**Background**

Race pilots fly small quadcopters through gates by the picture from a camera on board. They crash often and repair the craft between heats. A maker of model aircraft wants a ready-built 5-inch FPV racing quadcopter with digital video, sold without its battery pack.

**Goals**

- Full thrust of 17 N from each rotor on a fresh pack.
- Top speed of at least 150 km/h.
- A two-minute heat on one pack.
- Dry mass of 360 g at most.
- Camera angle set by hand over at least 30 to 45 degrees up. It must stay where it is set.
- After landing upside down, the craft rights itself on the pilot's command.
- The structural part that breaks most often is changed at the field with hand tools and no soldering.

**Constraints**

- Race rules limit the propellers to 130 mm.
- With propellers and without the pack, the craft fits a case space of 320 x 320 x 90 mm.
- The pack has six cells, 22.2 V (25.2 V full), 1,400 mAh and 195 g. It has an XT60 plug rated at 60 A and is held by a 20 mm strap.
- The video transmitter is 30 x 29 x 13.5 mm, with M2 threads on a 20 mm square. The camera is 19 mm wide, with an M2 thread in each side. The kit includes a stubby video antenna.
- The radio receiver has a straight T antenna, 150 mm long.
- It is flown outdoors in dry weather, over grass and dust.
- 1,200 are built a year, to sell at about €450.
- The maker has a small machine and moulding shop. Its presses can't fill hard plastic thinner than about 1.1 mm, and all assembly is by hand.

**Design reasoning**

**What the race asks of the structure**

I budget 340 g dry. With the 195 g pack the craft weighs 5.2 N, against 68 N of thrust. The arms therefore see thrust and crashes, hardly weight. At full thrust the pack pulls on its strap with 0.195 kg x 68 N / 0.535 kg = 25 N.

A two-minute heat can draw 1.4 Ah / 2 min = 42 A on average, less than the plug's 60 A. Full throttle draws far more, so something has to limit its length.

**Rotor spacing**

The case would allow motors on a 190 mm square, but longer arms add mass and bending. A 140 mm square would leave the blade tips about 1 mm from the nose. I choose 152 mm, which leaves about 9 mm there and 22.5 mm between discs.

**Arms that can be broken**

A one-piece cross has fewer joints, but one broken arm scraps it and everything must be moved to a new one. I use four separate arms, clamped between a bottom and a middle plate. One shape serves all corners, with two of them upside down.

Each arm is 11 mm wide and 6 mm thick. At the middle plate's edge, 17 N x 68 mm / 66 mm³ gives 18 MPa. At the outer root screw about 10 mm of width is left beside the hole, and the average stress there is at most 21 MPa. The hole's edge can see three times that, 63 MPa, against a bending strength of about 100 MPa, so fatigue must be tested.

Carbon-fibre laminate would be stiffer even at 4 mm, but it costs several times as much. The price aim decides for phenolic laminate, routed from sheet without a dedicated tool. The cost is flexibility: at a modulus of about 8 GPa the motor rises about 1 mm at full thrust.

The middle plate is 2 mm of 7075 aluminium, milled from 4 mm sheet. Four bosses on its underside locate the arm roots and give the board's M2 screws 4 mm of metal thread. Laminate threads would strip. The bottom and top plates are 2 mm phenolic.

**Pack below, video above**

With the pack on the roof, the strap would have to go round the electronics, and the fin would have no place. I put it underneath. The strap runs between the front and rear arm roots, through a gap of 21.5 x 6 mm. A 3 mm rubber pad holds the pack clear of the 1.65 mm screw heads. In exchange, the pack takes the landings, and a crushed lithium cell can catch fire. Nothing protects it from below, so this need is missed. Before release a tough skid plate must go under it, held by the same strap so that it comes off for the case. The model doesn't have it yet. Its size must be worked out from a real pack, whose length and width the brief doesn't give, and so must a way to keep the strap from wearing through on the ground. The plate must be proved in crash tests and within the 360 g dry.

The roof stands on four 28 mm aluminium standoffs. That height is filled: 8.6 mm for spacers, grommets and board, 3.9 mm for parts and plugs, 13.5 mm for the transmitter and 2 mm for its spacers. A separate power board would need taller posts and more wiring, so one board carries the flight processor and all four motor bridges. It sits on silicone grommets, because its inertial sensor must not feel every vibration.

**From torque to 17 N**

A 129.5 mm disc has an area of 0.0132 m², and 17 N through it takes 394 W in theory. The motor gives 0.19 N m at 31,000 rpm, or 617 W, so the propeller must be 64% efficient. Three blades of 3.6 inch (91 mm) pitch advance 170 km/h at that speed.

The blades are moulded in polycarbonate, which bends at a gate where a more brittle plastic chips. The outer blade keeps the 1.1 mm that the presses can fill, with its edges running out to 0.4 mm.

**The motor**

Each rotor is driven directly by an outrunner with a 22 x 7 mm stator. A winding for 2,050 rpm/V gives 4.7 mN m per ampere: 0.11 N m lasting at 24 A, and 0.19 at 40 A. Its free speed at 22.2 V is 45,500 rpm. At 1,600 rpm/V it would be 35,500, which at 31,000 leaves only 2.8 V to drive 32 A through pack, leads and winding. A 25 mm stator would run cooler, but the 28 mm bell would have to grow by 3 mm at every corner.

The bell is turned from 7075, with windows milled in its top. It holds a mild steel ring for the magnets' flux. Workers place 14 magnets in each rotor by hand, so the ring has broached seats that set their pitch.

The shaft is 420 stainless, hardened and ground. It slides through two 4 x 9 x 4 mm shielded bearings in a 7075 base. A screw, washer and O-ring hold it from below, so full thrust also passes through the O-ring.

The base has four feet, but one overhangs the arm, so three screws hold it. Peak torque puts an average of 0.19 N m / (3 x 8 mm) = 8 N on each.

**Nose, tail and fin**

The canopy, fin and antenna holders are moulded in TPU, which gives in a crash. At 1,200 a year, moulds take less labour than printing. The canopy's sleeves fit over the front standoffs. Two M2 screws clamp its cheeks on the camera, and slanted shoulders stop the tilt at 25 and 50 degrees.

Upside down without a fin, the craft would lie nearly flat. The fin ends 78.8 mm above the pad's underside, so the craft rests on it and on two propellers, tilted at least 17 degrees. The other two rotors are clear of the ground and can turn backwards to flip it.

**Wires near blades**

Three leads run along each arm under a PVC cover fixed with tape. The battery leads are soldered under the board. A cable tie holds them on a cushioned tongue of the middle plate, so the tie takes a pull on the plug before the joints do, and the leads leave the frame below the blades' level. The T antenna lies straight behind the frame, below the arms.

The processor trims throttle to hold any five-second mean to 60 A. At 4 x 40 A, that alone would allow full throttle for 5 x 60 / 160 = 1.9 s. It would leave no current for the next three seconds, and the craft would fall. So the processor always keeps back 10 A, about 4 A to hover and 6 A to steer. Full throttle then lasts at most (300 - 50) / 150 = 1.7 s. Before release this reserve must be proved in flight.

The plug heats with the square of the current, however. Such bursts every five seconds equal a steady √((160² x 1.67 + 10² x 3.33) / 5) = 93 A, so its rating is missed. The processor must limit the mean square instead, which cuts full throttle to 5 x (60² - 10²) / (160² - 10²) = 0.7 s.

**Assembly and repair**

The arms go onto the middle plate, then the bottom plate, standoffs and finished motors. The receiver and board follow while the deck is open, then the video antenna and the nose. The transmitter is screwed to the roof, and its leads are plugged in before the roof comes down. Propellers go on last.

To change an arm, the user peels off the wire cover, takes out three motor screws and two root screws from below, and slides the arm outward. The motor stays on its leads.

**Against the brief**

- Thrust, 17 N: to be tested. All four rotors together hold it for under two seconds, or 0.7 s once the plug's heating is limited.
- Speed, 150 km/h: to be tested. The pitch allows it.
- Two-minute heat: to be tested. At an estimated mean of 30 A the pack lasts 168 s.
- Dry mass, 360 g: to be weighed. The pieces add up to about 318 g, and the leads to about 10 g more. That leaves about 30 g for the skid plate and the parts on the board, so the first craft must be weighed with both.
- Camera, 30 to 45 degrees: range met, with 25 to 50. Its grip in a crash is to be tested.
- Self-righting: to be tested.
- Field repair: met, with five screws and no soldering.
- Propeller, 130 mm: met, at 129.5.
- Case space: met, at 282 x 282 x 79 mm.
- Pack, strap, video kit and receiver: met, each at its given interface, except the plug's 60 A, which is missed until the processor limits the mean square of the current.
- Grass and dust: to be tested. The bearings are shielded, but motors and board are open. The board needs a protective lacquer, not specified yet.
- Price: not costed. Bought parts and hand work must be priced against the €450. Phenolic sheet, one arm shape and a single board serve it.

Three more weak spots remain. Flexible arms may pass vibration to the sensor, so their natural frequency must be worked out against the rotors' speeds. The O-ring may let a rotor lift slightly under thrust. Its squeeze at 17 N must be calculated, and a stiffer spring fitted if the bearings lose their preload. The board relies on the wind of flight, so bench runs at high power must last only seconds, and the processor needs a temperature limit to enforce this.

design.py (build123d, millimetres) builds the pieces and their assembly, and ends with product, the parts list, where each made piece names the folder of its shop programs. Its other words: bodies: what moves as one, the first standing still; joins: how the copies of a body hold; joints: a tree, each at 0 in the pose drawn; holds_by: the pair that keeps a setting, or hand, or load; stops: copies that meet at the end of a range; cables: drawn only; order: each copy with the way it comes from, and how far; show: about six seconds of the product at work; in_place: wound, tied or threaded where it sits; yearly: how many are made in a year; spec: the ratings, loads, sizes and flows of such a product; drives: what moves each axis; tools: tool points with their payload; balances: it walks, flies, swims or balances. Part 1 of 2:

FILE: design.py
"""Five-inch 6S racing quadcopter with digital video. The nose points to -y, so the craft's right side is -x."""

from math import cos, hypot, radians, sin, sqrt, tan, tanh

from build123d import *


# ---- Frame
MOTOR_SQUARE = 152
MOTOR_R = MOTOR_SQUARE / sqrt(2)
PAD_T, PLATE_T, ARM_T, ARM_W = 3, 2, 6, 11
STANDOFF_D, STANDOFF_L = 5, 28
STANDOFF_THREAD = 9
Z_ARM = PAD_T + PLATE_T
Z_DECK = Z_ARM + ARM_T
Z_POST = Z_DECK + PLATE_T
Z_ROOF = Z_POST + STANDOFF_L
Z_TOP = Z_ROOF + PLATE_T
POST_X, POST_Y = 14, 26
BOLT_X, BOLT_Y = 23, 25
M3_CLEAR, M2_CLEAR, CLINCH_HOLE = 3.2, 2.2, 4.2
STACK = 25.5  # all-in-one board standard, 25.5 x 25.5, M2
BOSS_D, BOSS_H, BOSS_PLAY = 4, 2, 0.2  # a boss under each board screw locates an arm's root
STRAP_GAP = 21.5  # between the front and rear roots, for a 20 mm strap
WINDOW_L, WINDOW_W, WINDOW_Y = 14, 6, 16  # in the middle plate
RIM_CHAMFER = 0.5
CORNERS = [(-1, -1), (1, -1), (1, 1), (-1, 1)]  # front right, front left, rear left, rear right

# Outlines are rows of x, y and corner radius; a plate gives one quarter or one half.
LOBE_END, BAY_Y = 30.3, 23
POST_LOBE = [(9.8, LOBE_END, 3.5), (16.2, LOBE_END, 2), (18, 29, 1.5), (19.8, 30.6, 1.5)]
BAY = [*POST_LOBE[::-1], (9.8, 25.5, 2), (6, BAY_Y, 3)]
BOTTOM_QUARTER = [(17, 6, 6), (29.7, 17, 3), (29.7, 28.5, 2), (27, 31.5, 2.5), *BAY]
MIDDLE_QUARTER = [(16, 14, 4), (20, 17.5, 4), (28.5, 20.5, 3), (28.5, 27, 3), (25, 30.6, 3), *BAY]
PAD_QUARTER = [(16.8, 22.5, 2), (10, 22.5, 2), (10, 14, 3)]  # as wide as the pack, and out to the heads of the standoff screws
ROOF_FRONT = -29.6
TOP_HALF = [(17.6, ROOF_FRONT, 3.5), (17.6, -22.5, 3), (13, -18.5, 3), (13, -12, 2.5), (10, -9, 3), (10, 0, 3), (13, 3, 2.5), (13, 8.5, 2.5),
            (10, 11.5, 3), (10, 18, 3), (17.6, 23, 3), (17.6, 28.5, 3), (12, 32.5, 3), (11.6, 42, 1), (8.8, 42, 1), (8.3, 34.5, 4), (4, 31, 4)]
TIE_SLOT_X, TIE_SLOT_Y, TIE_SLOT_L, TIE_SLOT_W, TIE_SLOT_TURN = 5.7, 24.5, 9.5, 4.6, 65
ARC_SLOT_Y, ARC_SLOT_R, ARC_SLOT_W, ARC_SLOT_SPAN = 6, 6.3, 1, 140
ARM_ROOT = [(3.5, STRAP_GAP / 2, 1.5), (3.5, 17, 3), (9.8, 23.5, 3)]  # in the frame's x and y
ARM_TIP = [(103, 5.5, 2), (105, 8, 2), (109.5, 8, 1.5), (112, 10.5, 2.5), (121, 11, 1.5), (121, 7, 1), (115.5, 1.5, 1.5), (118.3, -1.5, 2),
           (118, -7, 3), (114, -10.5, 3), (109, -10.5, 2), (106.5, -7.3, 1.5), (103, -10.3, 3), (97, -10.3, 3), (94, -5.5, 3)]
SHAFT_RELIEF = 7
COVER_FROM, COVER_L = 44, 45
COVER_W, COVER_H, COVER_R = 9, 4, 3
COVER_WALL = 1.2

# ---- Motor, size 2207; heights are above the arm
FOOT_CIRCLE, FOOT_D, FOOT_H = 16, 6, 3  # motor foot standard: M3 on a 16 mm circle
BASE_HUB_D, BASE_BLEND = 13, 2
BEARING_ID, BEARING_RACE, BEARING_OD, BEARING_W = 4, 5.6, 9, 4  # 684
BALL_D, BALL_CIRCLE, BALL_PLAY, SHIELD_GAP = 1.6, 6.5, 0.02, 0.05
BEARING_Z, BEARING_SEAT = (1.5, 9.5), 8.99  # an N7 seat
TUBE_D, TUBE_BORE, TUBE_STEP_D = 10.6, 8, 12
TUBE_TOP = BEARING_Z[1] + BEARING_W
STATOR_D, STATOR_H, STATOR_Z, SLOTS = 22, 7, 5.9, 12
YOKE_D, TOOTH_W, SHOE_T, SLOT_MOUTH, COIL_END = 13, 1.9, 0.8, 1.4, 1.3
COIL_FROM, COIL_TO = 6.7, 9.8
POLES, AIR_GAP, MAGNET_ARC, BOND = 14, 0.2, 20, 0.04
RING_ID, RING_OD, RING_Z = 24, 26.4, 4.5  # the ring carries the magnets' flux at under 1.7 T
RIB_H, RIB_LEAD_IN, SEAT_PLAY = 0.3, 0.4, 0.2  # ribs in the ring set the magnets' pitch, to so many degrees
RING_H = STATOR_Z + STATOR_H - RING_Z
PUTTY_T, PUTTY_H, PUTTY_ARC = 0.7, 1.2, 18
BELL_D, BELL_Z, BELL_RIM_Z, BELL_HUB_D, BELL_TOP = 28, 4.3, 15.2, 11, 17.5
BELL_CONE_D, BELL_CONE_Z, BELL_EDGE = 13, 17, 1
BELL_CEILING, BELL_COVE_D = 14.6, 21
LIP_D, LIP_H = 23.4, 0.8  # ring and magnets stop on a lip under the bell's windows
VENT_Z = RING_Z + RING_H + LIP_H
VENT_ID, VENT_OD, FORKS, SPOKE_W, VENT_R = 12, 24.4, 5, 1.3, 1.1
PROP_SHAFT_D, SHAFT_TOP, SHAFT_THREAD = 5, 31, 8  # M5 propeller seat
SHAFT_Z, SHAFT_BORE, SHAFT_TAP, SEAT_D, NECK_D = 0.7, 2.05, 6, 5.03, 4.98
JOURNAL_D = BEARING_ID - 0.01  # ground to slide through both bearings, so that the rotor goes in and draws out by hand
COLLAR_D, COLLAR_STEP = 7.5, 0.3  # the bell sits on the collar, whose step touches only the bearing's inner ring
EDGE = 0.3
WASHER_T = 0.5

# ---- Propeller, 5.1 x 3.6 inch. Rows: radius, leading edge y and z, trailing edge y and z, thickness, camber, land of the edges
HUB_D, HUB_H, BLADES, ROOT_FILLET = 13, 7, 3, 1
HUB_POCKET_D, HUB_POCKET_H, HUB_POCKET_CIRCLE = 1.6, 5, 9
BLADE = [(3, 4.5, 4.1, -4.1, 2.1, 3.9, 0, 1.5), (7, 5.3, 4.9, -4.4, 1.7, 3.6, 0.1, 1.1), (13, 6.5, 6.5, -5.2, 1.1, 2.8, 0.4, 0.6), (21, 7.5, 7.3, -5.9, 0.7, 2, 0.6, 0.4),
         (32, 7.4, 6.6, -5, 1.3, 1.6, 0.5, 0.4), (43, 6.7, 5.5, -3.8, 1.9, 1.4, 0.4, 0.4), (53, 5.6, 4.5, -3, 2.1, 1.2, 0.3, 0.4),
         (60, 4.2, 3.9, -2.9, 2.1, 1.1, 0.2, 0.4), (64.7, 1.2, 3.1, -2.9, 2.2, 1.1, 0.1, 0.4)]
CHORD_STATIONS = [0, 0.02, 0.08, 0.2, 0.4, 0.6, 0.75, 0.86, 0.94, 1]
BLADE_WALL, NOSE_L, TAIL_L = 1.1, 0.3, 0.7  # polycarbonate fills no thinner wall, so the outer blade keeps it between nose and tail
DRAFT = 0.6

# ---- Camera and canopy
CAMERA_W, CAMERA_R, CAMERA_FRONT, CAMERA_BACK, LENS_D, LENS_L = 19, 4, 2.5, 8, 14, 11.5  # 19 mm micro camera standard
PIVOT_Y, PIVOT_Z, TILT = -31.7, 30.6, 40
TILT_LOW, TILT_HIGH = 25, 50
SLEEVE_D = 7.3
CANOPY_W, CANOPY_BACK, CANOPY_WALL, CANOPY_R = 22.8, -23.5, 1.4, 1.5
BROW_Y, BROW_Z, FACE_TILT = -35.5, 48.4, 30
RIM_W, RIM_L, RIM_R, RIM_T, RIM_H, CHEEK_DEPTH, WINDOW_DEPTH = 17.8, 24.2, 3.5, 1.5, 0.8, 4.5, 13
CHIN = [(0, -47.6, 24.8), (0, -38.3, Z_POST), (CANOPY_W / 2, -29.5, Z_POST)]
BROW_FALL, SHOULDER_X, SHOULDER_FALL = 19, 6, 35
SCOOP = [(18, 19.5), (15.4, 23), (15.4, 33.5), (18, 37)]

# ---- Fin. Rows: height above the top plate, front y, rear y, half width, corner radius
FIN_FOOT_T, FIN_TAB_T, FIN_TAB_W, FIN_SCREW_Y = 3.5, 2, 7, -12
FIN_FOOT = [(17.6, ROOF_FRONT, 3.5), (17.6, -22.5, 3), (13, -18.5, 3), (6, -17, 3), (3.5, -14.6, 1)]
FIN_ROOT = [(3.4, -29.4, -17.6, 9, 4.5), (4.3, -29.1, -16.4, 5.9, 4), (6, -28.6, -15.4, 4.2, 3.5), (9, -27.6, -14.9, 3.6, 3.2)]
FIN_BLADE = [FIN_ROOT[-1], (17, -24.2, -13.4, 3.2, 2.9), (25, -19.3, -10.8, 2.6, 2.3), (31, -14.5, -8.4, 2, 1.8), (34.3, -11.2, -7, 1.5, 1.3), (35.8, -9.2, -6.8, 0.8, 0.6)]
FIN_HOLLOW = [(0, -22.5, 9, 4), (18, -19.8, 3, 1.8)]  # height, y, length and width of the pocket that cores it out

# ---- Antennas and their holders
SLEEVE_H, WEB_T, WEB_H = 8, 2.5, 6
SLEEVE_BORE = 4.6  # it stretches over the standoff and grips it
CUP_Y, CUP_Z, CUP_TILT, CUP_D, CUP_FROM, CUP_TO = 42, 40.5, 45, 15, -5, 1
STUBBY_D, STUBBY_TIP_D, STUBBY_TIP, KNOB_TIP, STEM_D, STEM_END = 12.4, 10.8, 12, 15.5, 5.7, -9.5
CUP_BORE = 5.2  # it stretches over the stem and grips it
DIPOLE_Y, DIPOLE_Z, DIPOLE_SPAN, DIPOLE_WIRE, DIPOLE_CAP_D, DIPOLE_CAP_L = 42.4, 3.3, 150, 1.5, 3.8, 12
DIPOLE_HUB_D, DIPOLE_NECK_D, DIPOLE_HUB_L, STAY_T = 6.4, 4, 33, 3.5
STAY_EYE = 3.8  # a closed eye, which passes the antenna's cap and grips its neck

# ---- Electronics
BOARD_W, BOARD_L, BOARD_T, BOARD_R, TAB_W, TAB_END, GROMMET_HOLE = 35, 43, 1.6, 2, 20, 33, 3
SPACER_D, SPACER_H = 4, 2
GROMMET_D, GROMMET_LOW, GROMMET_HIGH = 4.5, 5, 1.4
Z_BOARD = Z_POST + SPACER_H + GROMMET_LOW
Z_PARTS = Z_BOARD + BOARD_T
PHASE_PAD_X, PHASE_PAD_Y, PHASE_HOLE = 15.7, (1.8, 5.2, 8.6), 1.2
BATTERY_PAD_X, BATTERY_PAD_Y, BATTERY_PAD_L = (7.8, 2.4), 29.2, 6.6  # plus and minus, on the underside only
VIDEO_SOCKET, RECEIVER_SOCKET, USB_X = (-5, 18.5), (0, -18.25), -4.8
VIDEO_W, VIDEO_L, VIDEO_H, VIDEO_HOLES, VIDEO_Y = 30, 29, 13.5, 20, -4.3  # video unit standard, 20 x 20, M2
Z_VIDEO, VIDEO_REAR = Z_ROOF - SPACER_H - VIDEO_H, VIDEO_Y + VIDEO_L / 2
VIDEO_PORT_Z, ANTENNA_PORT_X, CAMERA_PORT_X, CAMERA_PORT_Z, PORT_DEPTH = 2.2, 8, -10, 11.3, 1.5  # its three sockets
RECEIVER_W, RECEIVER_L, RECEIVER_H = 11, 18, 3
CAP_D, CAP_L, CAP_X, CAP_Y, CAP_Z = 10, 12.5, 6.5, 27.5, 27.5  # clear of a USB-C plug of the standard's full 12.35 x 6.5
CAP_PITCH, CAP_LEAD_D, CAP_LEAD_Y, CAP_CRANK, CAP_HOLE = 5, 0.6, 24.6, 1, 0.9
BEAD_W, BEAD_L, BEAD_H = 6.4, 4, 2.4
PLUG_W, PLUG_T, PLUG_L, SHEATH_L, PLUG_PITCH = 15.6, 8, 24, 12, 7.2  # XT60 standard
PLUG_X, PLUG_Y, PLUG_DROOP = 4.2, 55, 30
PLUG_Z = PLUG_L * sin(radians(PLUG_DROOP)) + PLUG_T / 2 * cos(radians(PLUG_DROOP))
LEAD_D, BATTERY_LEAD_D = 1.7, 3.4
Z_BATTERY_LEAD = Z_BOARD - BATTERY_LEAD_D / 2
# The battery leads are tied down on a cushioned tongue of the middle plate, whose ears keep the tie on it
TONGUE_X, TONGUE_W = sum(BATTERY_PAD_X) / 2, BATTERY_PAD_X[0] - BATTERY_PAD_X[1] + BATTERY_LEAD_D
TONGUE_END, EAR_W, EAR_L = 44, 1.3, 3
CUSHION_Y, CUSHION_L, CUSHION_R = 40, 10, 1
TIE_Y, TIE_W, TIE_T, TIE_HEAD, TIE_HEAD_H = 38.3, 2.5, 0.9, 4.5, 3.5
Z_TIED_LEAD = Z_POST + PAD_T + BATTERY_LEAD_D / 2
CORE_D, CORE_PITCH = 0.7, 1  # JST SH socket standard
UFL_D = 2  # U.FL socket standard

UP = (Align.CENTER, Align.CENTER, Align.MIN)
DOWN = (Align.CENTER, Align.CENTER, Align.MAX)


def outline(rows):
    """A face with rounded corners from rows of x, y and radius."""
    with BuildSketch(mode=Mode.PRIVATE) as shape:
        with BuildLine():
            FilletPolyline(*[row[:2] for row in rows], radius=[row[2] for row in rows], close=True)
        make_face()
    face = shape.sketch.face()
    return face if face.normal_at().Z > 0 else -face


def both_sides(half):
    return half + [(-x, *rest) for x, *rest in reversed(half)]


def all_round(quarter):
    return both_sides([(x, -y, r) for x, y, r in reversed(quarter)] + quarter)


def on_arm(x, y):
    """A point of the frame in an arm's coordinates: along it, and across toward the nose or tail."""
    return (x + y) / sqrt(2), (y - x) / sqrt(2)


def turned(points):
    """A profile of radius and height, to be revolved about z."""
    with BuildSketch(Plane.XZ, mode=Mode.PRIVATE) as profile:
        Polygon(*points, align=None)
    return profile.sketch


def four(x, y):
    return [(sx * x, sy * y) for sx, sy in CORNERS]


FOOT = FOOT_CIRCLE / 2 / sqrt(2)
MOTOR_SCREWS = [(MOTOR_R + FOOT, FOOT), (MOTOR_R + FOOT, -FOOT), (MOTOR_R - FOOT, -FOOT)]
ARM_BOLTS = [on_arm(POST_X, POST_Y), on_arm(BOLT_X, BOLT_Y)]
VIDEO_SCREWS = [(x, VIDEO_Y + y) for x, y in four(VIDEO_HOLES / 2, VIDEO_HOLES / 2)]


# ---- Frame pieces

def make_arm():
    """One shape serves all four corners: two of them lie upside down."""
    side = ARM_W / sqrt(2)
    lobe = [*POST_LOBE, (POST_LOBE[-1][1] - side, POST_LOBE[-1][1], 1.5)]
    root = [(STRAP_GAP / 2 + side, STRAP_GAP / 2, 2), *ARM_ROOT, *lobe]
    with BuildPart() as arm:
        with BuildSketch():
            add(outline([(*on_arm(x, y), r) for x, y, r in root] + ARM_TIP))
            with Locations((on_arm(STACK / 2, STACK / 2)[0] / 2, 0)):
                SlotCenterToCenter(on_arm(STACK / 2, STACK / 2)[0], BOSS_D + BOSS_PLAY, mode=Mode.SUBTRACT)
            with Locations(*ARM_BOLTS, *MOTOR_SCREWS):
                Circle(M3_CLEAR / 2, mode=Mode.SUBTRACT)
            with Locations((MOTOR_R, 0)):
                Circle(SHAFT_RELIEF / 2, mode=Mode.SUBTRACT)
        extrude(amount=ARM_T / 2, both=True)
    return arm.part


def make_bottom_plate():
    with BuildPart() as plate:
        with BuildSketch():
            add(outline(all_round(BOTTOM_QUARTER)))
            with Locations(*four(POST_X, POST_Y), *four(BOLT_X, BOLT_Y)):
                Circle(M3_CLEAR / 2, mode=Mode.SUBTRACT)
        extrude(amount=PLATE_T)
    return plate.part


def middle_outline():
    """The rear left lobe runs on into the tongue."""
    left, right, neck = TONGUE_X + TONGUE_W / 2, TONGUE_X - TONGUE_W / 2, TONGUE_END - EAR_L
    ear = lambda x, way: [(x, neck - EAR_W, 1.5), (x + way * EAR_W, neck, 1), (x + way * EAR_W, TONGUE_END, 1)]
    tongue = [(left, LOBE_END, 1.5), *ear(left, 1), *ear(right, -1)[::-1], (right, BAY_Y, 3)]
    rows = all_round(MIDDLE_QUARTER)
    return rows[:rows.index(POST_LOBE[0])] + tongue + rows[rows.index(BAY[-1]) + 1:]


def make_middle_plate():
    with BuildPart() as plate:
        extrude(outline(middle_outline()), PLATE_T)
        chamfer(plate.edges().group_by(Axis.Z)[-1], RIM_CHAMFER)
        with BuildSketch():
            with Locations(*four(POST_X, POST_Y)):
                Circle(M3_CLEAR / 2)
            with Locations(*four(BOLT_X, BOLT_Y)):
                Circle(CLINCH_HOLE / 2)
            with Locations((0, -WINDOW_Y), (0, WINDOW_Y)):
                SlotOverall(WINDOW_L, WINDOW_W)
        extrude(amount=PLATE_T, mode=Mode.SUBTRACT)
        with Locations(*four(STACK / 2, STACK / 2)):
            Cylinder(BOSS_D / 2, BOSS_H, align=DOWN)
        chamfer(plate.edges().group_by(Axis.Z)[0], EDGE)
        with Locations(*four(STACK / 2, STACK / 2)):
            Hole(2 / 2)
    return plate.part


def slot_arcs():
    """The centre lines of the two curved vents over the video unit."""
    return [CenterArc((0, ARC_SLOT_Y), ARC_SLOT_R, middle - ARC_SLOT_SPAN / 2, ARC_SLOT_SPAN, mode=Mode.PRIVATE) for middle in (0, 180)]


def make_top_plate(vents=True):
    arcs = slot_arcs() if vents else []
    with BuildPart() as plate:
        with BuildSketch():
            add(outline(both_sides(TOP_HALF)))
            with Locations(*four(POST_X, POST_Y)):
                Circle(M3_CLEAR / 2, mode=Mode.SUBTRACT)
            with Locations(*VIDEO_SCREWS, (0, FIN_SCREW_Y)):
                Circle(M2_CLEAR / 2, mode=Mode.SUBTRACT)
            for side in (-1, 1):
                with Locations((side * TIE_SLOT_X, TIE_SLOT_Y)):
                    SlotOverall(TIE_SLOT_L, TIE_SLOT_W, rotation=side * TIE_SLOT_TURN, mode=Mode.SUBTRACT)
            for arc in arcs:
                SlotArc(arc, ARC_SLOT_W, mode=Mode.SUBTRACT)
        extrude(amount=PLATE_T)
    return plate.part


def make_standoff():
    with BuildPart() as post:
        Cylinder(STANDOFF_D / 2, STANDOFF_L, align=UP)
        chamfer(post.edges().filter_by(GeomType.CIRCLE), EDGE)
        Hole(2.5 / 2)
        with Locations((0, 0, 0), (0, 0, STANDOFF_L - STANDOFF_THREAD)):
            Cylinder(3 / 2, STANDOFF_THREAD, align=UP, mode=Mode.SUBTRACT)
    return post.part


def cover_section():
    with BuildSketch(mode=Mode.PRIVATE) as section:
        RectangleRounded(COVER_W, 2 * COVER_H, COVER_R)
        offset(amount=-COVER_WALL, mode=Mode.SUBTRACT)
        split(bisect_by=Plane.XZ, keep=Keep.BOTTOM)
    return section.sketch.face()


def make_wire_cover():
    section = Plane.YZ * cover_section()
    with BuildPart() as cover:
        extrude(section, COVER_L, dir=(1, 0, 0))
    return cover.part


def make_battery_pad():
    with BuildPart() as pad:
        extrude(outline(all_round(PAD_QUARTER)), PAD_T)
    return pad.part


CUSHION = [(x, y, CUSHION_R) for x, y in four(TONGUE_W / 2, CUSHION_L / 2)]


def make_lead_cushion():
    with BuildPart() as cushion:
        extrude(outline(CUSHION), PAD_T)
    return cushion.part


# ---- Motor pieces

def make_motor_base():
    low, high = BEARING_Z[0] + BEARING_W, BEARING_Z[1]
    seat, tube = BEARING_SEAT / 2, TUBE_D / 2
    with BuildPart() as base:
        with BuildSketch() as feet:
            Circle(BASE_HUB_D / 2)
            for turn in (45, 135):
                SlotCenterToCenter(FOOT_CIRCLE, FOOT_D, rotation=turn)
            fillet([v for v in feet.vertices() if hypot(v.X, v.Y) < BASE_HUB_D / 2 + 0.1], BASE_BLEND)
        extrude(amount=FOOT_H)
        Cylinder(TUBE_STEP_D / 2, STATOR_Z, align=UP)
        Cylinder(tube, TUBE_TOP, align=UP)
        chamfer(base.edges().group_by(Axis.Z)[-1], EDGE)
        revolve(turned([(0, 0), (seat + EDGE, 0), (seat, EDGE), (seat, low), (TUBE_BORE / 2, low), (TUBE_BORE / 2, high), (seat, high),
                        (seat, TUBE_TOP - EDGE), (seat + EDGE, TUBE_TOP), (0, TUBE_TOP)]), Axis.Z, mode=Mode.SUBTRACT)
        with Locations(*four(FOOT, FOOT)):
            Hole(3 / 2)
    return base.part


BELL_OUTSIDE = [(BELL_HUB_D / 2, BELL_TOP), (BELL_CONE_D / 2, BELL_CONE_Z), (BELL_D / 2 - BELL_EDGE, BELL_RIM_Z), (BELL_D / 2, BELL_RIM_Z - BELL_EDGE),
                (BELL_D / 2, BELL_Z + 2 * BELL_EDGE), (BELL_D / 2 - EDGE, BELL_Z)]
BELL_INSIDE = [((RING_OD + BOND) / 2, BELL_Z), ((RING_OD + BOND) / 2, RING_Z + RING_H), (LIP_D / 2, RING_Z + RING_H), (LIP_D / 2, BELL_CEILING - 0.6),
               (BELL_COVE_D / 2, BELL_CEILING), (PROP_SHAFT_D / 2 + EDGE, BELL_CEILING), (PROP_SHAFT_D / 2, BELL_CEILING + EDGE)]


def bell_vents():
    """The windows that five forked spokes leave in the bell's top."""
    fork, rim = Vector(VENT_ID / 2 - 0.5, 0), Vector(VENT_OD / 2, 0)
    with BuildSketch(mode=Mode.PRIVATE) as vents:
        Circle(VENT_OD / 2)
        Circle(VENT_ID / 2, mode=Mode.SUBTRACT)
        for way in (-1, 1):
            end = rim.rotate(Axis.Z, way * 90 / FORKS)
            with PolarLocations(0, FORKS):
                SlotCenterPoint(end, fork, SPOKE_W, mode=Mode.SUBTRACT)
        fillet([v for v in vents.vertices() if is_corner(vents.sketch, v)], VENT_R)
    return vents.sketch


def is_corner(sketch, vertex):
    ways = [e.tangent_at(Vector(vertex)) for e in sketch.edges() if any(v.distance_to(vertex) < 1e-6 for v in e.vertices())]
    return abs(ways[0].dot(ways[-1])) < 0.99


def make_bell():
    with BuildPart() as bell:
        revolve(turned([(PROP_SHAFT_D / 2, BELL_TOP), *BELL_OUTSIDE, *BELL_INSIDE]), Axis.Z)
        extrude(Pos(0, 0, VENT_Z) * bell_vents(), BELL_TOP, dir=(0, 0, 1), mode=Mode.SUBTRACT)
    return bell.part


def ring_bore():
    """A seat for each magnet, with a rib left between one and the next."""
    half = (MAGNET_ARC + SEAT_PLAY) / 2
    with BuildSketch(mode=Mode.PRIVATE) as bore:
        with PolarLocations(0, POLES, MAGNET_ARC / 2):
            Polygon((0, 0), *[Vector(RING_OD, 0).rotate(Axis.Z, way * half) for way in (-1, 1)], align=None)
        Circle(RING_ID / 2, mode=Mode.INTERSECT)
        Circle(RING_ID / 2 - RIB_H)
    return bore.sketch.face()


def make_flux_ring():
    seats, rib = ring_bore(), RING_ID / 2 - RIB_H
    with BuildPart() as ring:
        Cylinder(RING_OD / 2, RING_H, align=UP)
        chamfer(ring.edges().filter_by(GeomType.CIRCLE), EDGE)
        Cone(rib + RIB_LEAD_IN, rib, RIB_LEAD_IN, align=UP, mode=Mode.SUBTRACT)
        extrude(seats, RING_H, dir=(0, 0, 1), mode=Mode.SUBTRACT)
    return ring.part


def make_shaft():
    journal, step, collar, seat, neck, thread = JOURNAL_D / 2, BEARING_RACE / 2, COLLAR_D / 2, SEAT_D / 2, NECK_D / 2, PROP_SHAFT_D / 2
    with BuildPart() as shaft:
        revolve(turned([(0, SHAFT_Z), (journal - EDGE, SHAFT_Z), (journal, SHAFT_Z + EDGE), (journal, TUBE_TOP), (step, TUBE_TOP),
                        (step + COLLAR_STEP, TUBE_TOP + COLLAR_STEP), (collar, TUBE_TOP + COLLAR_STEP), (collar, BELL_CEILING),
                        (seat, BELL_CEILING), (seat, BELL_TOP - EDGE), (neck, BELL_TOP), (neck, SHAFT_TOP - SHAFT_THREAD), (thread, SHAFT_TOP - SHAFT_THREAD),
                        (thread, SHAFT_TOP - 0.5), (thread - 0.5, SHAFT_TOP), (0, SHAFT_TOP)]), Axis.Z)
        Hole(SHAFT_BORE / 2)
        with Locations((0, 0, SHAFT_Z)):
            Cylinder(2.5 / 2, SHAFT_TAP, align=UP, mode=Mode.SUBTRACT)
    return shaft.part


def make_stator():
    with BuildPart() as stator:
        with BuildSketch():
            Circle(STATOR_D / 2)
            Circle(STATOR_D / 2 - SHOE_T, mode=Mode.SUBTRACT)
            with PolarLocations(STATOR_D / 2, SLOTS, 180 / SLOTS):
                Rectangle(3 * SHOE_T, SLOT_MOUTH, mode=Mode.SUBTRACT)
            with PolarLocations((STATOR_D - SHOE_T) / 4, SLOTS):
                Rectangle((STATOR_D - SHOE_T) / 2, TOOTH_W)
            Circle(YOKE_D / 2)
            Circle((TUBE_D + BOND) / 2, mode=Mode.SUBTRACT)
        extrude(amount=STATOR_H)
    return stator.part


def make_winding():
    """Twelve coils and the ring of wire that runs from one to the next."""
    half = [r * tan(radians(180 / SLOTS)) - 0.15 for r in (COIL_FROM, COIL_TO)]
    with BuildPart(mode=Mode.PRIVATE) as coil:
        for r, w in zip((COIL_FROM, COIL_TO), half):
            with BuildSketch(Plane.YZ.offset(r)):
                with Locations((0, STATOR_H / 2)):
                    RectangleRounded(2 * w, STATOR_H + 2 * COIL_END, COIL_END)
        loft()
        Box(STATOR_D, TOOTH_W, STATOR_H, align=UP, mode=Mode.SUBTRACT)
    with BuildPart() as winding:
        with BuildSketch(Plane.XY.offset(-COIL_END + 0.2)):
            Circle(COIL_FROM + 0.5)
            Circle(COIL_FROM - 0.4, mode=Mode.SUBTRACT)
        extrude(amount=0.8)
        with PolarLocations(0, SLOTS):
            add(coil.part)
    return winding.part


def make_magnet():
    inner, outer = STATOR_D / 2 + AIR_GAP, (RING_ID - BOND) / 2
    with BuildPart() as magnet:
        revolve(turned([(inner, 0), (outer, 0), (outer, STATOR_H), (inner, STATOR_H)]), Axis.Z, MAGNET_ARC)
    return magnet.part


def make_putty():
    """A dab under a magnet, on the light side that the balancing machine finds."""
    outer = (RING_ID - BOND) / 2
    with BuildPart() as putty:
        revolve(turned([(outer - PUTTY_T, 0), (outer, -PUTTY_H), (outer, 0)]), Axis.Z, PUTTY_ARC)
    return putty.part


def camber_line(row, share):
    r, lead_y, lead_z, trail_y, trail_z, _, camber, _ = row
    return Vector(r, lead_y + share * (trail_y - lead_y), lead_z + share * (trail_z - lead_z) + 4 * camber * share * (1 - share))


def blade_depth(row, share):
    """The least wall, which runs out to a round nose and a tapered tail, and on it a hump that is highest at a third of the chord."""
    _, lead_y, _, trail_y, _, thick, _, land = row
    chord, wall = lead_y - trail_y, max(land, BLADE_WALL)
    run_out = tanh(sqrt(share * chord / NOSE_L)) * tanh((1 - share) * chord / TAIL_L)
    return land + (wall - land) * run_out + (thick - wall) * 2.6 * sqrt(share) * (1 - share)


def blade_section(row):
    """An aerofoil across the blade at one radius. Nose and tail end in a narrow land, on which the mould parts."""
    skins = [Edge.make_spline([camber_line(row, share) + Vector(0, 0, way * blade_depth(row, share) / 2) for share in CHORD_STATIONS],
                              parameters=[sqrt(share) for share in CHORD_STATIONS]) for way in (-1, 1)]
    return Face(Wire([skins[0], Edge.make_line(skins[0] @ 1, skins[1] @ 1), skins[1], Edge.make_line(skins[1] @ 0, skins[0] @ 0)]))


def make_propeller_ccw(bored=True):
    lean = tan(radians(DRAFT))
    with BuildPart(mode=Mode.PRIVATE) as blade:
        Cone(HUB_D / 2, HUB_D / 2 - HUB_H * lean, HUB_H, rotation=(0, 0, 180), align=UP)
        loft([blade_section(row) for row in BLADE])
        fillet(blade.faces().filter_by(GeomType.CONE)[0].inner_wires()[0].edges(), ROOT_FILLET)
        for way in (-1, 1):
            split(bisect_by=Plane((0, 0, 0), z_dir=Vector(0, way, 0).rotate(Axis.Z, way * 180 / BLADES)), keep=Keep.BOTTOM)
    with BuildPart() as propeller:
        with PolarLocations(0, BLADES):
            add(blade.part)
        if bored:
            Hole(PROP_SHAFT_D / 2)
        with PolarLocations(HUB_POCKET_CIRCLE / 2, 2 * BLADES, 30):
            Cone(HUB_POCKET_D / 2, HUB_POCKET_D / 2 - HUB_POCKET_H * lean, HUB_POCKET_H, align=UP, mode=Mode.SUBTRACT)
    return propeller.part


def make_propeller_cw(bored=True):
    with BuildPart() as propeller:
        add(mirror(make_propeller_ccw(bored), Plane.XZ, mode=Mode.PRIVATE))
    return propeller.part


# ---- Soft pieces

def looking(tilt):
    """The direction of something that points ahead and so many degrees up."""
    return Vector(0, -cos(radians(tilt)), sin(radians(tilt)))


FACE = Plane((0, BROW_Y, BROW_Z), x_dir=(1, 0, 0), z_dir=looking(FACE_TILT))
CUP = Plane((0, CUP_Y, CUP_Z), x_dir=(1, 0, 0), z_dir=looking(180 - CUP_TILT))


def shield(inset, depth):
    """The outline of the camera's window, inset from the rim's outside and depth behind it."""
    half = RIM_W / 2 - inset
    rows = [(half, inset - RIM_L, half - 0.2), (half, -inset, RIM_R - inset)]
    return FACE.offset(-depth) * outline(both_sides(rows))


def mirrored(plane):
    return [Plane((way * plane.origin.X, plane.origin.Y, plane.origin.Z), z_dir=(way * plane.z_dir.X, plane.z_dir.Y, plane.z_dir.Z)) for way in (-1, 1)]


def chin_planes(inset=0):
    tip, keel, corner = map(Vector, CHIN)
    return mirrored(Plane(tip, z_dir=(keel - tip).cross(corner - tip)).offset(-inset))


def sleeve_bore(z0, z1, bore=SLEEVE_BORE):
    """Room for a standoff: narrowest at z0, it widens toward z1."""
    return turned([(0, z0), (bore / 2, z0), (bore / 2 + abs(z1 - z0) * tan(radians(DRAFT)), z1), (0, z1)])


PIVOT = Vector(0, PIVOT_Y, PIVOT_Z)


def canopy_room():
    with BuildPart(mode=Mode.PRIVATE) as room:
        with Locations((0, PIVOT_Y, Z_POST + CANOPY_WALL)):
            Box(CAMERA_W, 2 * CAMERA_W, Z_ROOF - Z_POST, align=UP)
        for plane in chin_planes(CANOPY_WALL):
            split(bisect_by=plane, keep=Keep.BOTTOM)
        # Two slanted shoulders meet the camera's front at the ends of its tilt
        with BuildPart(mode=Mode.SUBTRACT):
            with Locations(PIVOT):
                Box(2 * CAMERA_W, 3 * CAMERA_W, 3 * CAMERA_W)
            for tilt in (TILT_LOW, TILT_HIGH):
                split(bisect_by=Plane(PIVOT, z_dir=looking(tilt)).offset(CAMERA_FRONT), keep=Keep.TOP)
    return room.part


def make_canopy(pivot_holes=True):
    waist = (Z_POST + Z_ROOF) / 2
    cheek = Plane(FACE.from_local_coords((RIM_W / 2 + 0.2, 0, -RIM_H)), z_dir=FACE.z_dir * (CANOPY_W - RIM_W) / 2 + Vector(CHEEK_DEPTH, 0, 0))
    brow = Plane((0, BROW_Y, BROW_Z - 0.1), z_dir=looking(90 + BROW_FALL))
    shoulder = Plane(brow.origin + Vector(SHOULDER_X, 0, 0), z_dir=brow.z_dir + Vector(tan(radians(SHOULDER_FALL)), 0, 0))
    with BuildPart(mode=Mode.PRIVATE) as bore:
        for end in (Z_POST, Z_ROOF):
            revolve(sleeve_bore(waist, end, STANDOFF_D), Axis.Z)
    with BuildPart() as canopy:
        with Locations((0, CANOPY_BACK, Z_POST)):
            Box(CANOPY_W, 30, 40, align=(Align.CENTER, Align.MAX, Align.MIN))
        for plane in (FACE.offset(-RIM_H), *mirrored(cheek), *chin_planes(), brow, *mirrored(shoulder)):
            split(bisect_by=plane, keep=Keep.BOTTOM)
        ridges = [e for e in canopy.edges() if e.center().Z > Z_POST + 0.1 and e.center().Y < CANOPY_BACK - 0.1]
        fillet(ridges, CANOPY_R)
        loft([shield(0, 0), shield(-0.1, 4)])
        with Locations((0, ROOF_FRONT - 0.2, Z_ROOF)):
            Box(CANOPY_W + 1, 10, 10, align=(Align.CENTER, Align.MIN, Align.MIN), mode=Mode.SUBTRACT)
        with Locations(*[(side * POST_X, -POST_Y, Z_POST) for side in (-1, 1)]):
            Cylinder(SLEEVE_D / 2, STANDOFF_L, align=UP)
        with Locations(*four(POST_X, POST_Y)[:2]):
            add(bore.part, mode=Mode.SUBTRACT)
        with BuildSketch(Plane.XZ.offset(POST_Y)):
            Polygon(*SCOOP, align=None)
            mirror(about=Plane.YZ)
        extrude(amount=SLEEVE_D, both=True, mode=Mode.SUBTRACT)
        add(canopy_room(), mode=Mode.SUBTRACT)
        extrude(shield(RIM_T, -1), WINDOW_DEPTH + 1, dir=-FACE.z_dir, mode=Mode.SUBTRACT)
        if pivot_holes:
            with Locations(Plane(PIVOT, z_dir=(1, 0, 0))):
                Cylinder(M2_CLEAR / 2, CANOPY_W + 1, mode=Mode.SUBTRACT)
    return canopy.part


def fin_hollow():
    with BuildPart(mode=Mode.PRIVATE) as hollow:
        for z, y, length, width in FIN_HOLLOW:
            with BuildSketch(Plane.XY.offset(z)):
                with Locations((0, y)):
                    SlotOverall(length, width, rotation=90)
        loft()
    return hollow.part


def make_fin():
    with BuildPart() as fin:
        extrude(outline(both_sides(FIN_FOOT)), FIN_FOOT_T)
        fillet(fin.edges().group_by(Axis.Z)[-1], 0.6)
        with BuildSketch():
            with Locations((0, FIN_SCREW_Y - FIN_TAB_W / 2)):
                SlotCenterToCenter(FIN_TAB_W, FIN_TAB_W, rotation=90)
        extrude(amount=FIN_TAB_T)
        for rows in (FIN_ROOT, FIN_BLADE):
            for z, front, rear, half, r in rows:
                with BuildSketch(Plane.XY.offset(z)):
                    with Locations((0, (front + rear) / 2)):
                        RectangleRounded(2 * half, rear - front, r)
            loft()
        with Locations((-POST_X, -POST_Y), (POST_X, -POST_Y)):
            Cylinder(M3_CLEAR / 2, FIN_FOOT_T, align=UP, mode=Mode.SUBTRACT)
        with Locations((0, FIN_SCREW_Y)):
            Cylinder(M2_CLEAR / 2, FIN_TAB_T, align=UP, mode=Mode.SUBTRACT)
        add(fin_hollow(), mode=Mode.SUBTRACT)
    return fin.part


def make_video_antenna_holder(stem_hole=True):
    low = Z_ROOF - SLEEVE_H
    with BuildPart(mode=Mode.PRIVATE) as bore:
        revolve(sleeve_bore(Z_ROOF, low), Axis.Z)
    with BuildPart() as holder:
        with BuildSketch(Plane.XY.offset(Z_ROOF - WEB_H)):
            for side in (-1, 1):
                post, cup = Vector(side * POST_X, POST_Y), Vector(side * (CUP_D - WEB_T - 1) / 2, CUP_Y - 2)
                SlotCenterPoint((post + cup) / 2, cup, WEB_T)
        extrude(amount=WEB_H, taper=DRAFT)
        with Locations(CUP.offset(CUP_FROM)):
            Cylinder(CUP_D / 2, CUP_TO - CUP_FROM, align=UP)
        split(bisect_by=Plane.XY.offset(low))
        with Locations(*[(side * POST_X, POST_Y, Z_ROOF - WEB_H) for side in (-1, 1)]):
            Cone(SLEEVE_D / 2, SLEEVE_D / 2 - WEB_H * tan(radians(DRAFT)), WEB_H, align=UP)
            Cylinder(SLEEVE_D / 2, SLEEVE_H - WEB_H, align=DOWN)
        with Locations(*four(POST_X, POST_Y)[2:]):
            add(bore.part, mode=Mode.SUBTRACT)
        if stem_hole:
            with Locations(CUP):
                Cylinder(CUP_BORE / 2, CUP_D, mode=Mode.SUBTRACT)
    return holder.part


def make_receiver_antenna_holder():
    """Its origin is the foot of the standoff."""
    eye = (DIPOLE_Y - POST_Y, DIPOLE_Z - Z_POST)
    stay = [(2, 1, 0.3), (6, 1, 2), (eye[0] - DIPOLE_Z, eye[1] + 2, 2), (eye[0] - DIPOLE_Z, -Z_POST, 0.8), (eye[0] + DIPOLE_Z, -Z_POST, 0.8),
            (eye[0] + DIPOLE_Z, eye[1] + 3, 4), (7, SLEEVE_H - 1, 4), (2, SLEEVE_H - 1, 0.3)]
    with BuildPart() as holder:
        with BuildSketch(Plane.YZ):
            add(outline(stay))
            with Locations(eye):
                Circle(STAY_EYE / 2, mode=Mode.SUBTRACT)
        extrude(amount=STAY_T / 2, both=True)
        Cylinder(SLEEVE_D / 2, SLEEVE_H, align=UP)
        revolve(sleeve_bore(0, SLEEVE_H), Axis.Z, mode=Mode.SUBTRACT)
    return holder.part


# ---- Board and bought units

BOARD_HALF = [(BOARD_W / 2, -BOARD_L / 2, BOARD_R), (BOARD_W / 2, BOARD_L / 2, BOARD_R), (TAB_W / 2, BOARD_L / 2, 1), (TAB_W / 2, TAB_END, 1)]
CAP_HOLES = [(CAP_X - CAP_CRANK + way * CAP_PITCH / 2, CAP_LEAD_Y) for way in (1, -1)]


def make_control_board():
    with BuildPart() as board:
        with BuildSketch():
            add(outline(both_sides(BOARD_HALF)))
            with Locations(*four(STACK / 2, STACK / 2)):
                Circle(GROMMET_HOLE / 2, mode=Mode.SUBTRACT)
            with Locations(*CAP_HOLES):
                Circle(CAP_HOLE / 2, mode=Mode.SUBTRACT)
            with Locations(*[at for y in PHASE_PAD_Y for at in four(PHASE_PAD_X, y)]):
                Circle(PHASE_HOLE / 2, mode=Mode.SUBTRACT)
        extrude(amount=BOARD_T)
    return board.part


def make_camera():
    """Its origin is the pivot, and it looks along -y."""
    lens = LENS_D / 2
    with BuildPart(mode=Mode.PRIVATE) as barrel:
        revolve(turned([(0, 0), (lens, 0), (lens, 5), (lens - 1, 5), (lens - 1, 7), (lens, 7), (lens, LENS_L - 0.4), (lens - 0.4, LENS_L), (lens - 1.5, LENS_L),
                        (lens - 2, LENS_L - 0.5), (0, LENS_L - 0.5)]), Axis.Z)
        with Locations((0, 0, LENS_L - 10)):
            Sphere(10, arc_size1=66, align=None)
    with BuildPart() as camera:
        with BuildSketch(Plane.XZ.offset(-CAMERA_BACK)):
            RectangleRounded(CAMERA_W, CAMERA_W, CAMERA_R)
        extrude(amount=CAMERA_BACK + CAMERA_FRONT)
        add(Plane.XZ * barrel.part)
        with Locations(*[Plane((side * CAMERA_W / 2, 0, 0), z_dir=(side, 0, 0)) for side in (-1, 1)]):
            Hole(2 / 2, 4)
    return camera.part


def make_video_unit():
    with BuildPart() as unit:
        with BuildSketch():
            RectangleRounded(VIDEO_W, VIDEO_L, 2.5)
        extrude(amount=VIDEO_H)
        with BuildSketch(Plane.XY.offset(4), Plane.XY.offset(8)):
            RectangleRounded(VIDEO_W + 1, VIDEO_L + 1, 3)
            RectangleRounded(VIDEO_W - 1.5, VIDEO_L - 1.5, 2, mode=Mode.SUBTRACT)
        extrude(amount=1.5, mode=Mode.SUBTRACT)
        with Locations((0, 0, VIDEO_H)):
            with GridLocations(2.5, 0, 6, 1):
                Box(1.2, VIDEO_L, 0.8, align=DOWN, mode=Mode.SUBTRACT)
            with Locations(*four(VIDEO_HOLES / 2, VIDEO_HOLES / 2)):
                Hole(2 / 2, 6)
        # USB-C socket
        with BuildSketch(Plane.YZ.offset(VIDEO_W / 2)):
            with Locations((0, VIDEO_H / 2)):
                SlotOverall(8.4, 2.6)
        extrude(amount=-5, mode=Mode.SUBTRACT)
        # Sockets for the six-wire lead, the antenna and the camera
        with BuildSketch(Plane.XZ.offset(-VIDEO_L / 2)):
            with Locations((VIDEO_SOCKET[0], VIDEO_PORT_Z)):
                Rectangle(7 * CORE_PITCH, 2)
            with Locations((ANTENNA_PORT_X, VIDEO_PORT_Z)):
                Circle(UFL_D / 2)
            with Locations((CAMERA_PORT_X, CAMERA_PORT_Z)):
                Rectangle(4, 2)
        extrude(amount=PORT_DEPTH, mode=Mode.SUBTRACT)
    return unit.part


def make_video_antenna():
    with BuildPart() as antenna:
        revolve(turned([(0, STEM_END), (STEM_D / 2 - 1, STEM_END), (STEM_D / 2, STEM_END + 1.5), (STEM_D / 2, CUP_TO), (STUBBY_D / 2, CUP_TO),
                        (STUBBY_TIP_D / 2, STUBBY_TIP), (0, STUBBY_TIP)]), Axis.Z)
        fillet(antenna.edges().group_by(Axis.Z)[-1], 1.2)
        with Locations((0, 0, STUBBY_TIP)):
            Cylinder(STEM_D / 2, KNOB_TIP - STUBBY_TIP, align=UP)
        fillet(antenna.edges().group_by(Axis.Z)[-1], 0.6)
    return antenna.part


def make_receiver_antenna():
    end, cap = DIPOLE_SPAN / 2, DIPOLE_SPAN / 2 - DIPOLE_CAP_L
    half = [(DIPOLE_HUB_D / 2, 4), (DIPOLE_NECK_D / 2, POST_X - STAY_T / 2), (DIPOLE_NECK_D / 2, DIPOLE_HUB_L / 2), (DIPOLE_WIRE / 2, DIPOLE_HUB_L / 2 + 0.5),
            (DIPOLE_WIRE / 2, cap), (DIPOLE_CAP_D / 2 - 0.6, cap), (DIPOLE_CAP_D / 2, cap + 0.6), (DIPOLE_CAP_D / 2, end), (0, end)]
    with BuildPart() as antenna:
        revolve(turned([(r, -z) for r, z in half[::-1]] + half), Axis.Z)
        rims = antenna.edges().filter_by(GeomType.CIRCLE).group_by(Axis.Z)
        fillet(rims[0] + rims[-1], 1.5)
    return antenna.part


def make_receiver():
    with BuildPart() as receiver:
        Box(RECEIVER_W, RECEIVER_L, RECEIVER_H, align=UP)
        fillet(receiver.edges().filter_by(Axis.Y), 0.8)
        with Locations(Plane((0, RECEIVER_L / 2, RECEIVER_H / 2), z_dir=(0, 1, 0))):
            Hole(UFL_D / 2, PORT_DEPTH)
    return receiver.part


def make_capacitor():
    """It lies along +y from its origin, with its leads bent down through the board."""
    reach, drop = CAP_LEAD_Y - CAP_Y, Z_BOARD - CAP_Z - 0.5
    with BuildPart() as capacitor:
        Cylinder(CAP_D / 2, CAP_L, rotation=(-90, 0, 0), align=UP)
        fillet(capacitor.edges().filter_by(GeomType.CIRCLE), 0.6)
        for x in (-CAP_PITCH / 2, CAP_PITCH / 2):
            with BuildLine():
                FilletPolyline((x, 0, 0), (x, reach, 0), (x - CAP_CRANK, reach, drop / 2), (x - CAP_CRANK, reach, drop), radius=0.8)
            with BuildSketch(Plane.XZ):
                with Locations((x, 0)):
                    Circle(CAP_LEAD_D / 2)
            sweep()
    return capacitor.part


def make_bead():
    """Adhesive that beds the capacitor's can on the board, over its solder mask."""
    with BuildPart() as bead:
        with Locations((CAP_X, TAB_END - 0.5 - BEAD_L / 2, Z_PARTS)):
            Box(BEAD_W, BEAD_L, BEAD_H, align=UP)
        fillet(bead.edges().filter_by(Axis.Z), 0.8)
        with Locations((CAP_X, CAP_Y, CAP_Z)):
            Cylinder(CAP_D / 2, CAP_L, rotation=(-90, 0, 0), align=UP, mode=Mode.SUBTRACT)
    return bead.part


def make_cable_tie():
    """Drawn tight round tongue, cushion and both leads. Its origin is under the tongue, where its head lies."""
    half, top = TONGUE_W / 2, Z_TIED_LEAD + BATTERY_LEAD_D / 2 - Z_DECK
    inside = outline(both_sides([(half, 0, 0), (half, top, BATTERY_LEAD_D / 2)]))
    with BuildPart() as tie:
        with BuildSketch(Plane.XZ):
            offset(inside, TIE_T)
            add(inside, mode=Mode.SUBTRACT)
        extrude(amount=TIE_W / 2, both=True)
        Box(TIE_HEAD, TIE_HEAD, TIE_HEAD_H, align=DOWN)
    return tie.part


def make_plug_sheath():
    with BuildPart() as sheath:
        with BuildSketch():
            RectangleRounded(PLUG_W - 1.8, PLUG_T - 0.8, 1)
        with BuildSketch(Plane.XY.offset(SHEATH_L)):
            RectangleRounded(PLUG_W - 0.4, PLUG_T - 0.4, 1)
        loft()
        with GridLocations(PLUG_PITCH, 0, 2, 1):
            Hole(BATTERY_LEAD_D / 2 + 0.3)
    return sheath.part


def make_battery_plug():
    """The male XT60: a shroud with a lip and one bevelled side, round two pins."""
    def keyed(inset):
        x, y = PLUG_W / 2 - inset, PLUG_T / 2 - inset
        return [(x, -y), (x, y), (2 - x, y), (-x, y - 2), (-x, 2 - y), (2 - x, -y)]

    with BuildPart() as plug:
        with BuildSketch(Plane.XY.offset(SHEATH_L)):
            Polygon(*keyed(0), align=None)
        extrude(amount=PLUG_L - SHEATH_L)
        with BuildSketch(Plane.XY.offset(SHEATH_L)):
            Polygon(*keyed(-0.25), align=None)
        extrude(amount=1.5)
        with BuildSketch(Plane.XY.offset(PLUG_L)):
            Polygon(*keyed(0.8), align=None)
        extrude(amount=-8, mode=Mode.SUBTRACT)
        with Locations((0, 0, PLUG_L - 8)):
            with GridLocations(PLUG_PITCH, 0, 2, 1):
                Cylinder(3.5 / 2, 7, align=UP)
    return plug.part


def make_ring(bore, outside, height):
    with BuildPart() as ring:
        Cylinder(outside / 2, height, align=UP)
        Hole(bore / 2)
    return ring.part


def ball_track(play=0):
    with BuildSketch(Plane.XZ, mode=Mode.PRIVATE) as track:
        with Locations((BALL_CIRCLE / 2, BEARING_W / 2)):
            Circle(BALL_D / 2 + play)
    return track.sketch


def make_bearing_inner_ring():
    with BuildPart() as ring:
        Cylinder(BEARING_RACE / 2, BEARING_W, align=UP)
        Hole(BEARING_ID / 2)
        revolve(ball_track(BALL_PLAY), Axis.Z, mode=Mode.SUBTRACT)
    return ring.part


def make_bearing_outer_ring():
    """With its shields, and its balls as one ring that runs in the inner ring's groove"""
    with BuildPart() as ring:
        Cylinder(BEARING_OD / 2, BEARING_W, align=UP)
        Hole(BEARING_RACE / 2 + SHIELD_GAP)
        revolve(ball_track(), Axis.Z)
    return ring.part


def make_grommet():
    bore, neck, flange = 2.1 / 2, GROMMET_HOLE / 2, GROMMET_D / 2
    with BuildPart() as grommet:
        revolve(turned([(bore, -GROMMET_LOW), (flange, -GROMMET_LOW), (flange, 0), (neck, 0), (neck, BOARD_T), (flange, BOARD_T),
                        (flange, BOARD_T + GROMMET_HIGH), (bore, BOARD_T + GROMMET_HIGH)]), Axis.Z)
    return grommet.part


def make_o_ring():
    with BuildPart() as ring:
        Torus(BEARING_ID / 2 + 0.5, 0.5)
    return ring.part


def make_screw(d, length, head, height, key=0):
    """A button head with a hexagon socket or, without a key size, a pan head with a cross recess."""
    with BuildPart() as screw:
        with BuildSketch(Plane.XZ):
            with BuildLine():
                rim, crown = (head / 2, height * (0.15 if key else 0.4)), (0.4 * d if key else 0.6 * d, height)
                Polyline(crown, (0, height), (0, -length), (0.38 * d, -length), (d / 2, 0.12 * d - length), (d / 2, 0), (head / 2, 0), rim)
                RadiusArc(crown, rim, head * 0.45)
            make_face()
        revolve(axis=Axis.Z)
        with BuildSketch(Plane.XY.offset(height)):
            if key:
                RegularPolygon(key / 2, 6, major_radius=False)
            else:
                Rectangle(d, 0.25 * d)
                Rectangle(0.25 * d, d)
        extrude(amount=-0.6 * height, mode=Mode.SUBTRACT)
    return screw.part


def make_nut():
    with BuildPart() as nut:
        with BuildSketch():
            RegularPolygon(4 / 2, 6, major_radius=False)
            Circle(2 / 2, mode=Mode.SUBTRACT)
        extrude(amount=1.6)
    return nut.part


def make_press_nut():
    with BuildPart() as nut:
        Cylinder(6.3 / 2, 1.5, align=UP)
        Cylinder(CLINCH_HOLE / 2, 0.9, align=DOWN)
        Hole(3 / 2)
    return nut.part


NUT_FLANGE_D, NUT_KEY, NUT_HEX_H, NUT_H = 11.8, 8, 4.7, 6.2


def make_propeller_nut():
    with BuildPart() as nut:
        with BuildSketch():
            RegularPolygon(NUT_KEY / 2, 6, major_radius=False)
        extrude(amount=NUT_HEX_H)
        with Locations((0, 0, NUT_HEX_H)):
            Cone(NUT_KEY / 2 + 2 * NUT_HEX_H, NUT_KEY / 2, NUT_HEX_H, align=DOWN, mode=Mode.INTERSECT)
        revolve(turned([(0, 0), (NUT_FLANGE_D / 2, 0), (NUT_FLANGE_D / 2, 0.8), (NUT_KEY / 2 - 0.2, 1.8), (NUT_KEY / 2 - 0.2, NUT_H), (0, NUT_H)]), Axis.Z)
        fillet(nut.edges().group_by(Axis.Z)[-1], 0.8)
        Hole(PROP_SHAFT_D / 2)
    return nut.part

# ---- Places

HEADINGS = [225, 315, 45, 135]
FLIP = Rot(180, 0, 0)
ARMS = [Rot(0, 0, heading) for heading in HEADINGS]
MOTORS = [arm * Pos(MOTOR_R, 0, Z_DECK) for arm in ARMS]
MOTOR_SCREW_SEATS = [arm * Pos(u, v * (-1) ** k, Z_ARM - WASHER_T) for k, arm in enumerate(ARMS) for u, v in MOTOR_SCREWS]
ROTORS = [Pos(x, y, Z_DECK) * Rot(0, 0, 90 if x * y > 0 else 270) for x, y in four(MOTOR_SQUARE / 2, MOTOR_SQUARE / 2)]
CAMERA = Pos(0, PIVOT_Y, PIVOT_Z) * Rot(-TILT, 0, 0)
PLUG = Plane((PLUG_X, PLUG_Y, PLUG_Z), x_dir=(1, 0, 0), z_dir=looking(180 + PLUG_DROOP))

if __name__ == "__main__":
    arm, cover, standoff, press_nut = make_arm(), make_wire_cover(), make_standoff(), make_press_nut()
    base, stator, winding, bell, flux_ring = make_motor_base(), make_stator(), make_winding(), make_bell(), make_flux_ring()
    magnet, putty, shaft, o_ring, washer = make_magnet(), make_putty(), make_shaft(), make_o_ring(), make_ring(2.7, 6, WASHER_T)
    inner_ring, outer_ring = make_bearing_inner_ring(), make_bearing_outer_ring()
    cw, ccw, propeller_nut, stay = make_propeller_cw(), make_propeller_ccw(), make_propeller_nut(), make_receiver_antenna_holder()
    grommet, spacer, motor_washer = make_grommet(), make_ring(M2_CLEAR, SPACER_D, SPACER_H), make_ring(M3_CLEAR, 7, WASHER_T)
    m3 = {length: make_screw(3, length, 5.7, 1.65, 2) for length in (10, 12, 16)}
    m2 = {length: make_screw(2, length, 4, 1.6) for length in (5, 6, 8, 14)}
    shaft_screw = make_screw(2.5, 5, 4.7, 1.4, 1.5)
    assembly = Compound(children=[
        Pos(0, 0, Z_DECK) * make_middle_plate(),  # Middle plate-1
        Pos(0, 0, PAD_T) * make_bottom_plate(),  # Bottom plate-1
        Pos(0, 0, Z_ROOF) * make_top_plate(),  # Top plate-1
        Pos(0, 0, 0) * make_battery_pad(),  # Battery pad-1
        *[place * Pos(0, 0, Z_ARM + ARM_T / 2) * Rot(180 * (k % 2), 0, 0) * arm for k, place in enumerate(ARMS)],  # Arm
        *[place * Pos(COVER_FROM, 0, Z_DECK) * cover for place in ARMS],  # Wire cover
        *[Pos(x, y, Z_POST) * standoff for x, y in four(POST_X, POST_Y)],  # Standoff
        *[Pos(x, y, Z_POST) * press_nut for x, y in four(BOLT_X, BOLT_Y)],  # Press nut
        *[Pos(x, y, PAD_T) * FLIP * m3[12] for x, y in four(BOLT_X, BOLT_Y)],  # Arm screw with thread lock
        *[Pos(x, y, PAD_T) * FLIP * m3[16] for x, y in four(POST_X, POST_Y)],  # Standoff screw with thread lock
        *[Pos(x, y, Z_TOP + FIN_FOOT_T) * m3[12] for x, y in four(POST_X, POST_Y)[:2]],  # Front top screw with thread lock
        *[Pos(x, y, Z_TOP) * m3[10] for x, y in four(POST_X, POST_Y)[2:]],  # Rear top screw with thread lock
        *[place * motor_washer for place in MOTOR_SCREW_SEATS],  # Motor washer
        *[place * FLIP * m3[10] for place in MOTOR_SCREW_SEATS],  # Motor screw with thread lock
        *[place * base for place in MOTORS],  # Motor base
        *[place * Pos(0, 0, STATOR_Z) * stator for place in MOTORS],  # Stator
        *[place * Pos(0, 0, STATOR_Z) * winding for place in MOTORS],  # Winding
        *[place * Pos(0, 0, z) * outer_ring for place in MOTORS for z in BEARING_Z],  # Bearing outer ring
        *[place * Pos(0, 0, z) * inner_ring for place in ROTORS for z in BEARING_Z],  # Bearing inner ring
        *[place * bell for place in ROTORS],  # Bell
        *[place * Pos(0, 0, RING_Z) * flux_ring for place in ROTORS],  # Flux ring
        *[place * Rot(0, 0, 360 * k / POLES) * Pos(0, 0, STATOR_Z) * magnet for place in ROTORS for k in range(POLES)],  # Magnet
        *[place * Rot(0, 0, (MAGNET_ARC - PUTTY_ARC) / 2) * Pos(0, 0, STATOR_Z) * putty for place in ROTORS],  # Balancing putty
        *[place * shaft for place in ROTORS],  # Shaft
        *[place * Pos(0, 0, (SHAFT_Z + BEARING_Z[0]) / 2) * o_ring for place in ROTORS],  # Preload O-ring
        *[place * Pos(0, 0, SHAFT_Z - WASHER_T) * washer for place in ROTORS],  # Shaft washer
        *[place * Pos(0, 0, SHAFT_Z - WASHER_T) * FLIP * shaft_screw for place in ROTORS],  # Shaft screw with thread lock
        *[place * Pos(0, 0, BELL_TOP) * cw for place in ROTORS[0::2]],  # Propeller CW
        *[place * Pos(0, 0, BELL_TOP) * ccw for place in ROTORS[1::2]],  # Propeller CCW
        *[place * Pos(0, 0, BELL_TOP + HUB_H) * Rot(0, 0, 30) * propeller_nut for place in ROTORS],  # Propeller lock nut
        Pos(0, 0, 0) * make_canopy(),  # Canopy-1
        CAMERA * make_camera(),  # Camera-1
        *[CAMERA * Pos(side * CANOPY_W / 2, 0, 0) * Rot(0, side * 90, 0) * m2[5] for side in (-1, 1)],  # Camera screw
        Pos(0, 0, Z_TOP) * make_fin(),  # Fin-1
        Pos(0, FIN_SCREW_Y, Z_ROOF) * FLIP * m2[6],  # Fin screw with thread lock-1
        Pos(0, FIN_SCREW_Y, Z_TOP + FIN_TAB_T) * make_nut(),  # Fin nut-1
        Pos(0, 0, Z_BOARD) * make_control_board(),  # Control board-1
        *[Pos(x, y, Z_BOARD) * grommet for x, y in four(STACK / 2, STACK / 2)],  # Grommet
        *[Pos(x, y, Z_POST) * spacer for x, y in four(STACK / 2, STACK / 2)],  # Spacer
        *[Pos(x, y, Z_ROOF - SPACER_H) * spacer for x, y in VIDEO_SCREWS],  # Spacer
        *[Pos(x, y, Z_PARTS + GROMMET_HIGH) * m2[14] for x, y in four(STACK / 2, STACK / 2)],  # Board screw with thread lock
        Pos(CAP_X, CAP_Y, CAP_Z) * make_capacitor(),  # Capacitor-1
        Pos(0, 0, 0) * make_bead(),  # Adhesive bead-1
        Pos(TONGUE_X, CUSHION_Y, Z_POST) * make_lead_cushion(),  # Lead cushion-1
        Pos(TONGUE_X, TIE_Y, Z_DECK) * make_cable_tie(),  # Cable tie-1
        PLUG.location * make_battery_plug(),  # Battery plug-1
        PLUG.location * make_plug_sheath(),  # Plug sheath-1
        Pos(0, VIDEO_Y, Z_VIDEO) * make_video_unit(),  # Video unit-1
        *[Pos(x, y, Z_TOP) * m2[8] for x, y in VIDEO_SCREWS],  # Video unit screw with thread lock
        Pos(0, 0, 0) * make_video_antenna_holder(),  # Video antenna holder-1
        CUP.location * make_video_antenna(),  # Video antenna-1
        Pos(0, 0, Z_POST) * make_receiver(),  # Receiver-1
        *[Pos(side * POST_X, POST_Y, Z_POST) * stay for side in (-1, 1)],  # Receiver antenna holder
        Pos(0, DIPOLE_Y, DIPOLE_Z) * Rot(0, 90, 0) * make_receiver_antenna(),  # Receiver antenna-1
    ])


def copies(name, count, first=1):
    return [f"{name}-{k}" for k in range(first, first + count)]


def share(name, each, k):
    """The copies of a piece that belong to motor k."""
    return copies(name, each, (k - 1) * each + 1)


def female(d, pitch, start, end):
    return {"male": False, "d": d, "pitch": pitch, "from": list(start), "to": list(end)}


def lead(d, finish, *stations):
    """A cable on the frame through stations of point and direction."""
    return {"d": d, "finish": finish, "through": [["frame", list(point), list(way)] for point, way in stations]}


def cores(socket, *colours):
    """The x and the colour of each core of a socket's lead."""
    return [(socket[0] + (k - (len(colours) - 1) / 2) * CORE_PITCH, colour) for k, colour in enumerate(colours)]


def motor_lead(corner, k):
    """From the winding, under the cover, and up over the press nut to its pad."""
    sx, sy = corner
    across, pad_y = (k - 1) * (LEAD_D + 0.05), PHASE_PAD_Y[k]
    along = lambda u, z, fan=1: (sx * (u - fan * across) / sqrt(2), sy * (u + fan * across) / sqrt(2), z)
    flat, top = Z_DECK + LEAD_D / 2 + 0.1, Z_PARTS + LEAD_D / 2 + 0.4
    return lead(LEAD_D, "black rubber",
                (along(MOTOR_R - COIL_FROM - 1.5, Z_DECK + STATOR_Z - COIL_END - LEAD_D / 2), (-sx, -sy, -0.7)),
                (along(COVER_FROM + COVER_L + 1.5, flat), (-sx, -sy, 0)), (along(COVER_FROM + 2.5, flat), (-sx, -sy, 0)),
                (along(COVER_FROM - 9, Z_POST + 3.6, 1.2), (-sx * 0.6, -sy, 0.7)),
                ((sx * PHASE_PAD_X, sy * pad_y, top), (-sx, -sy * 0.6, -0.05)))
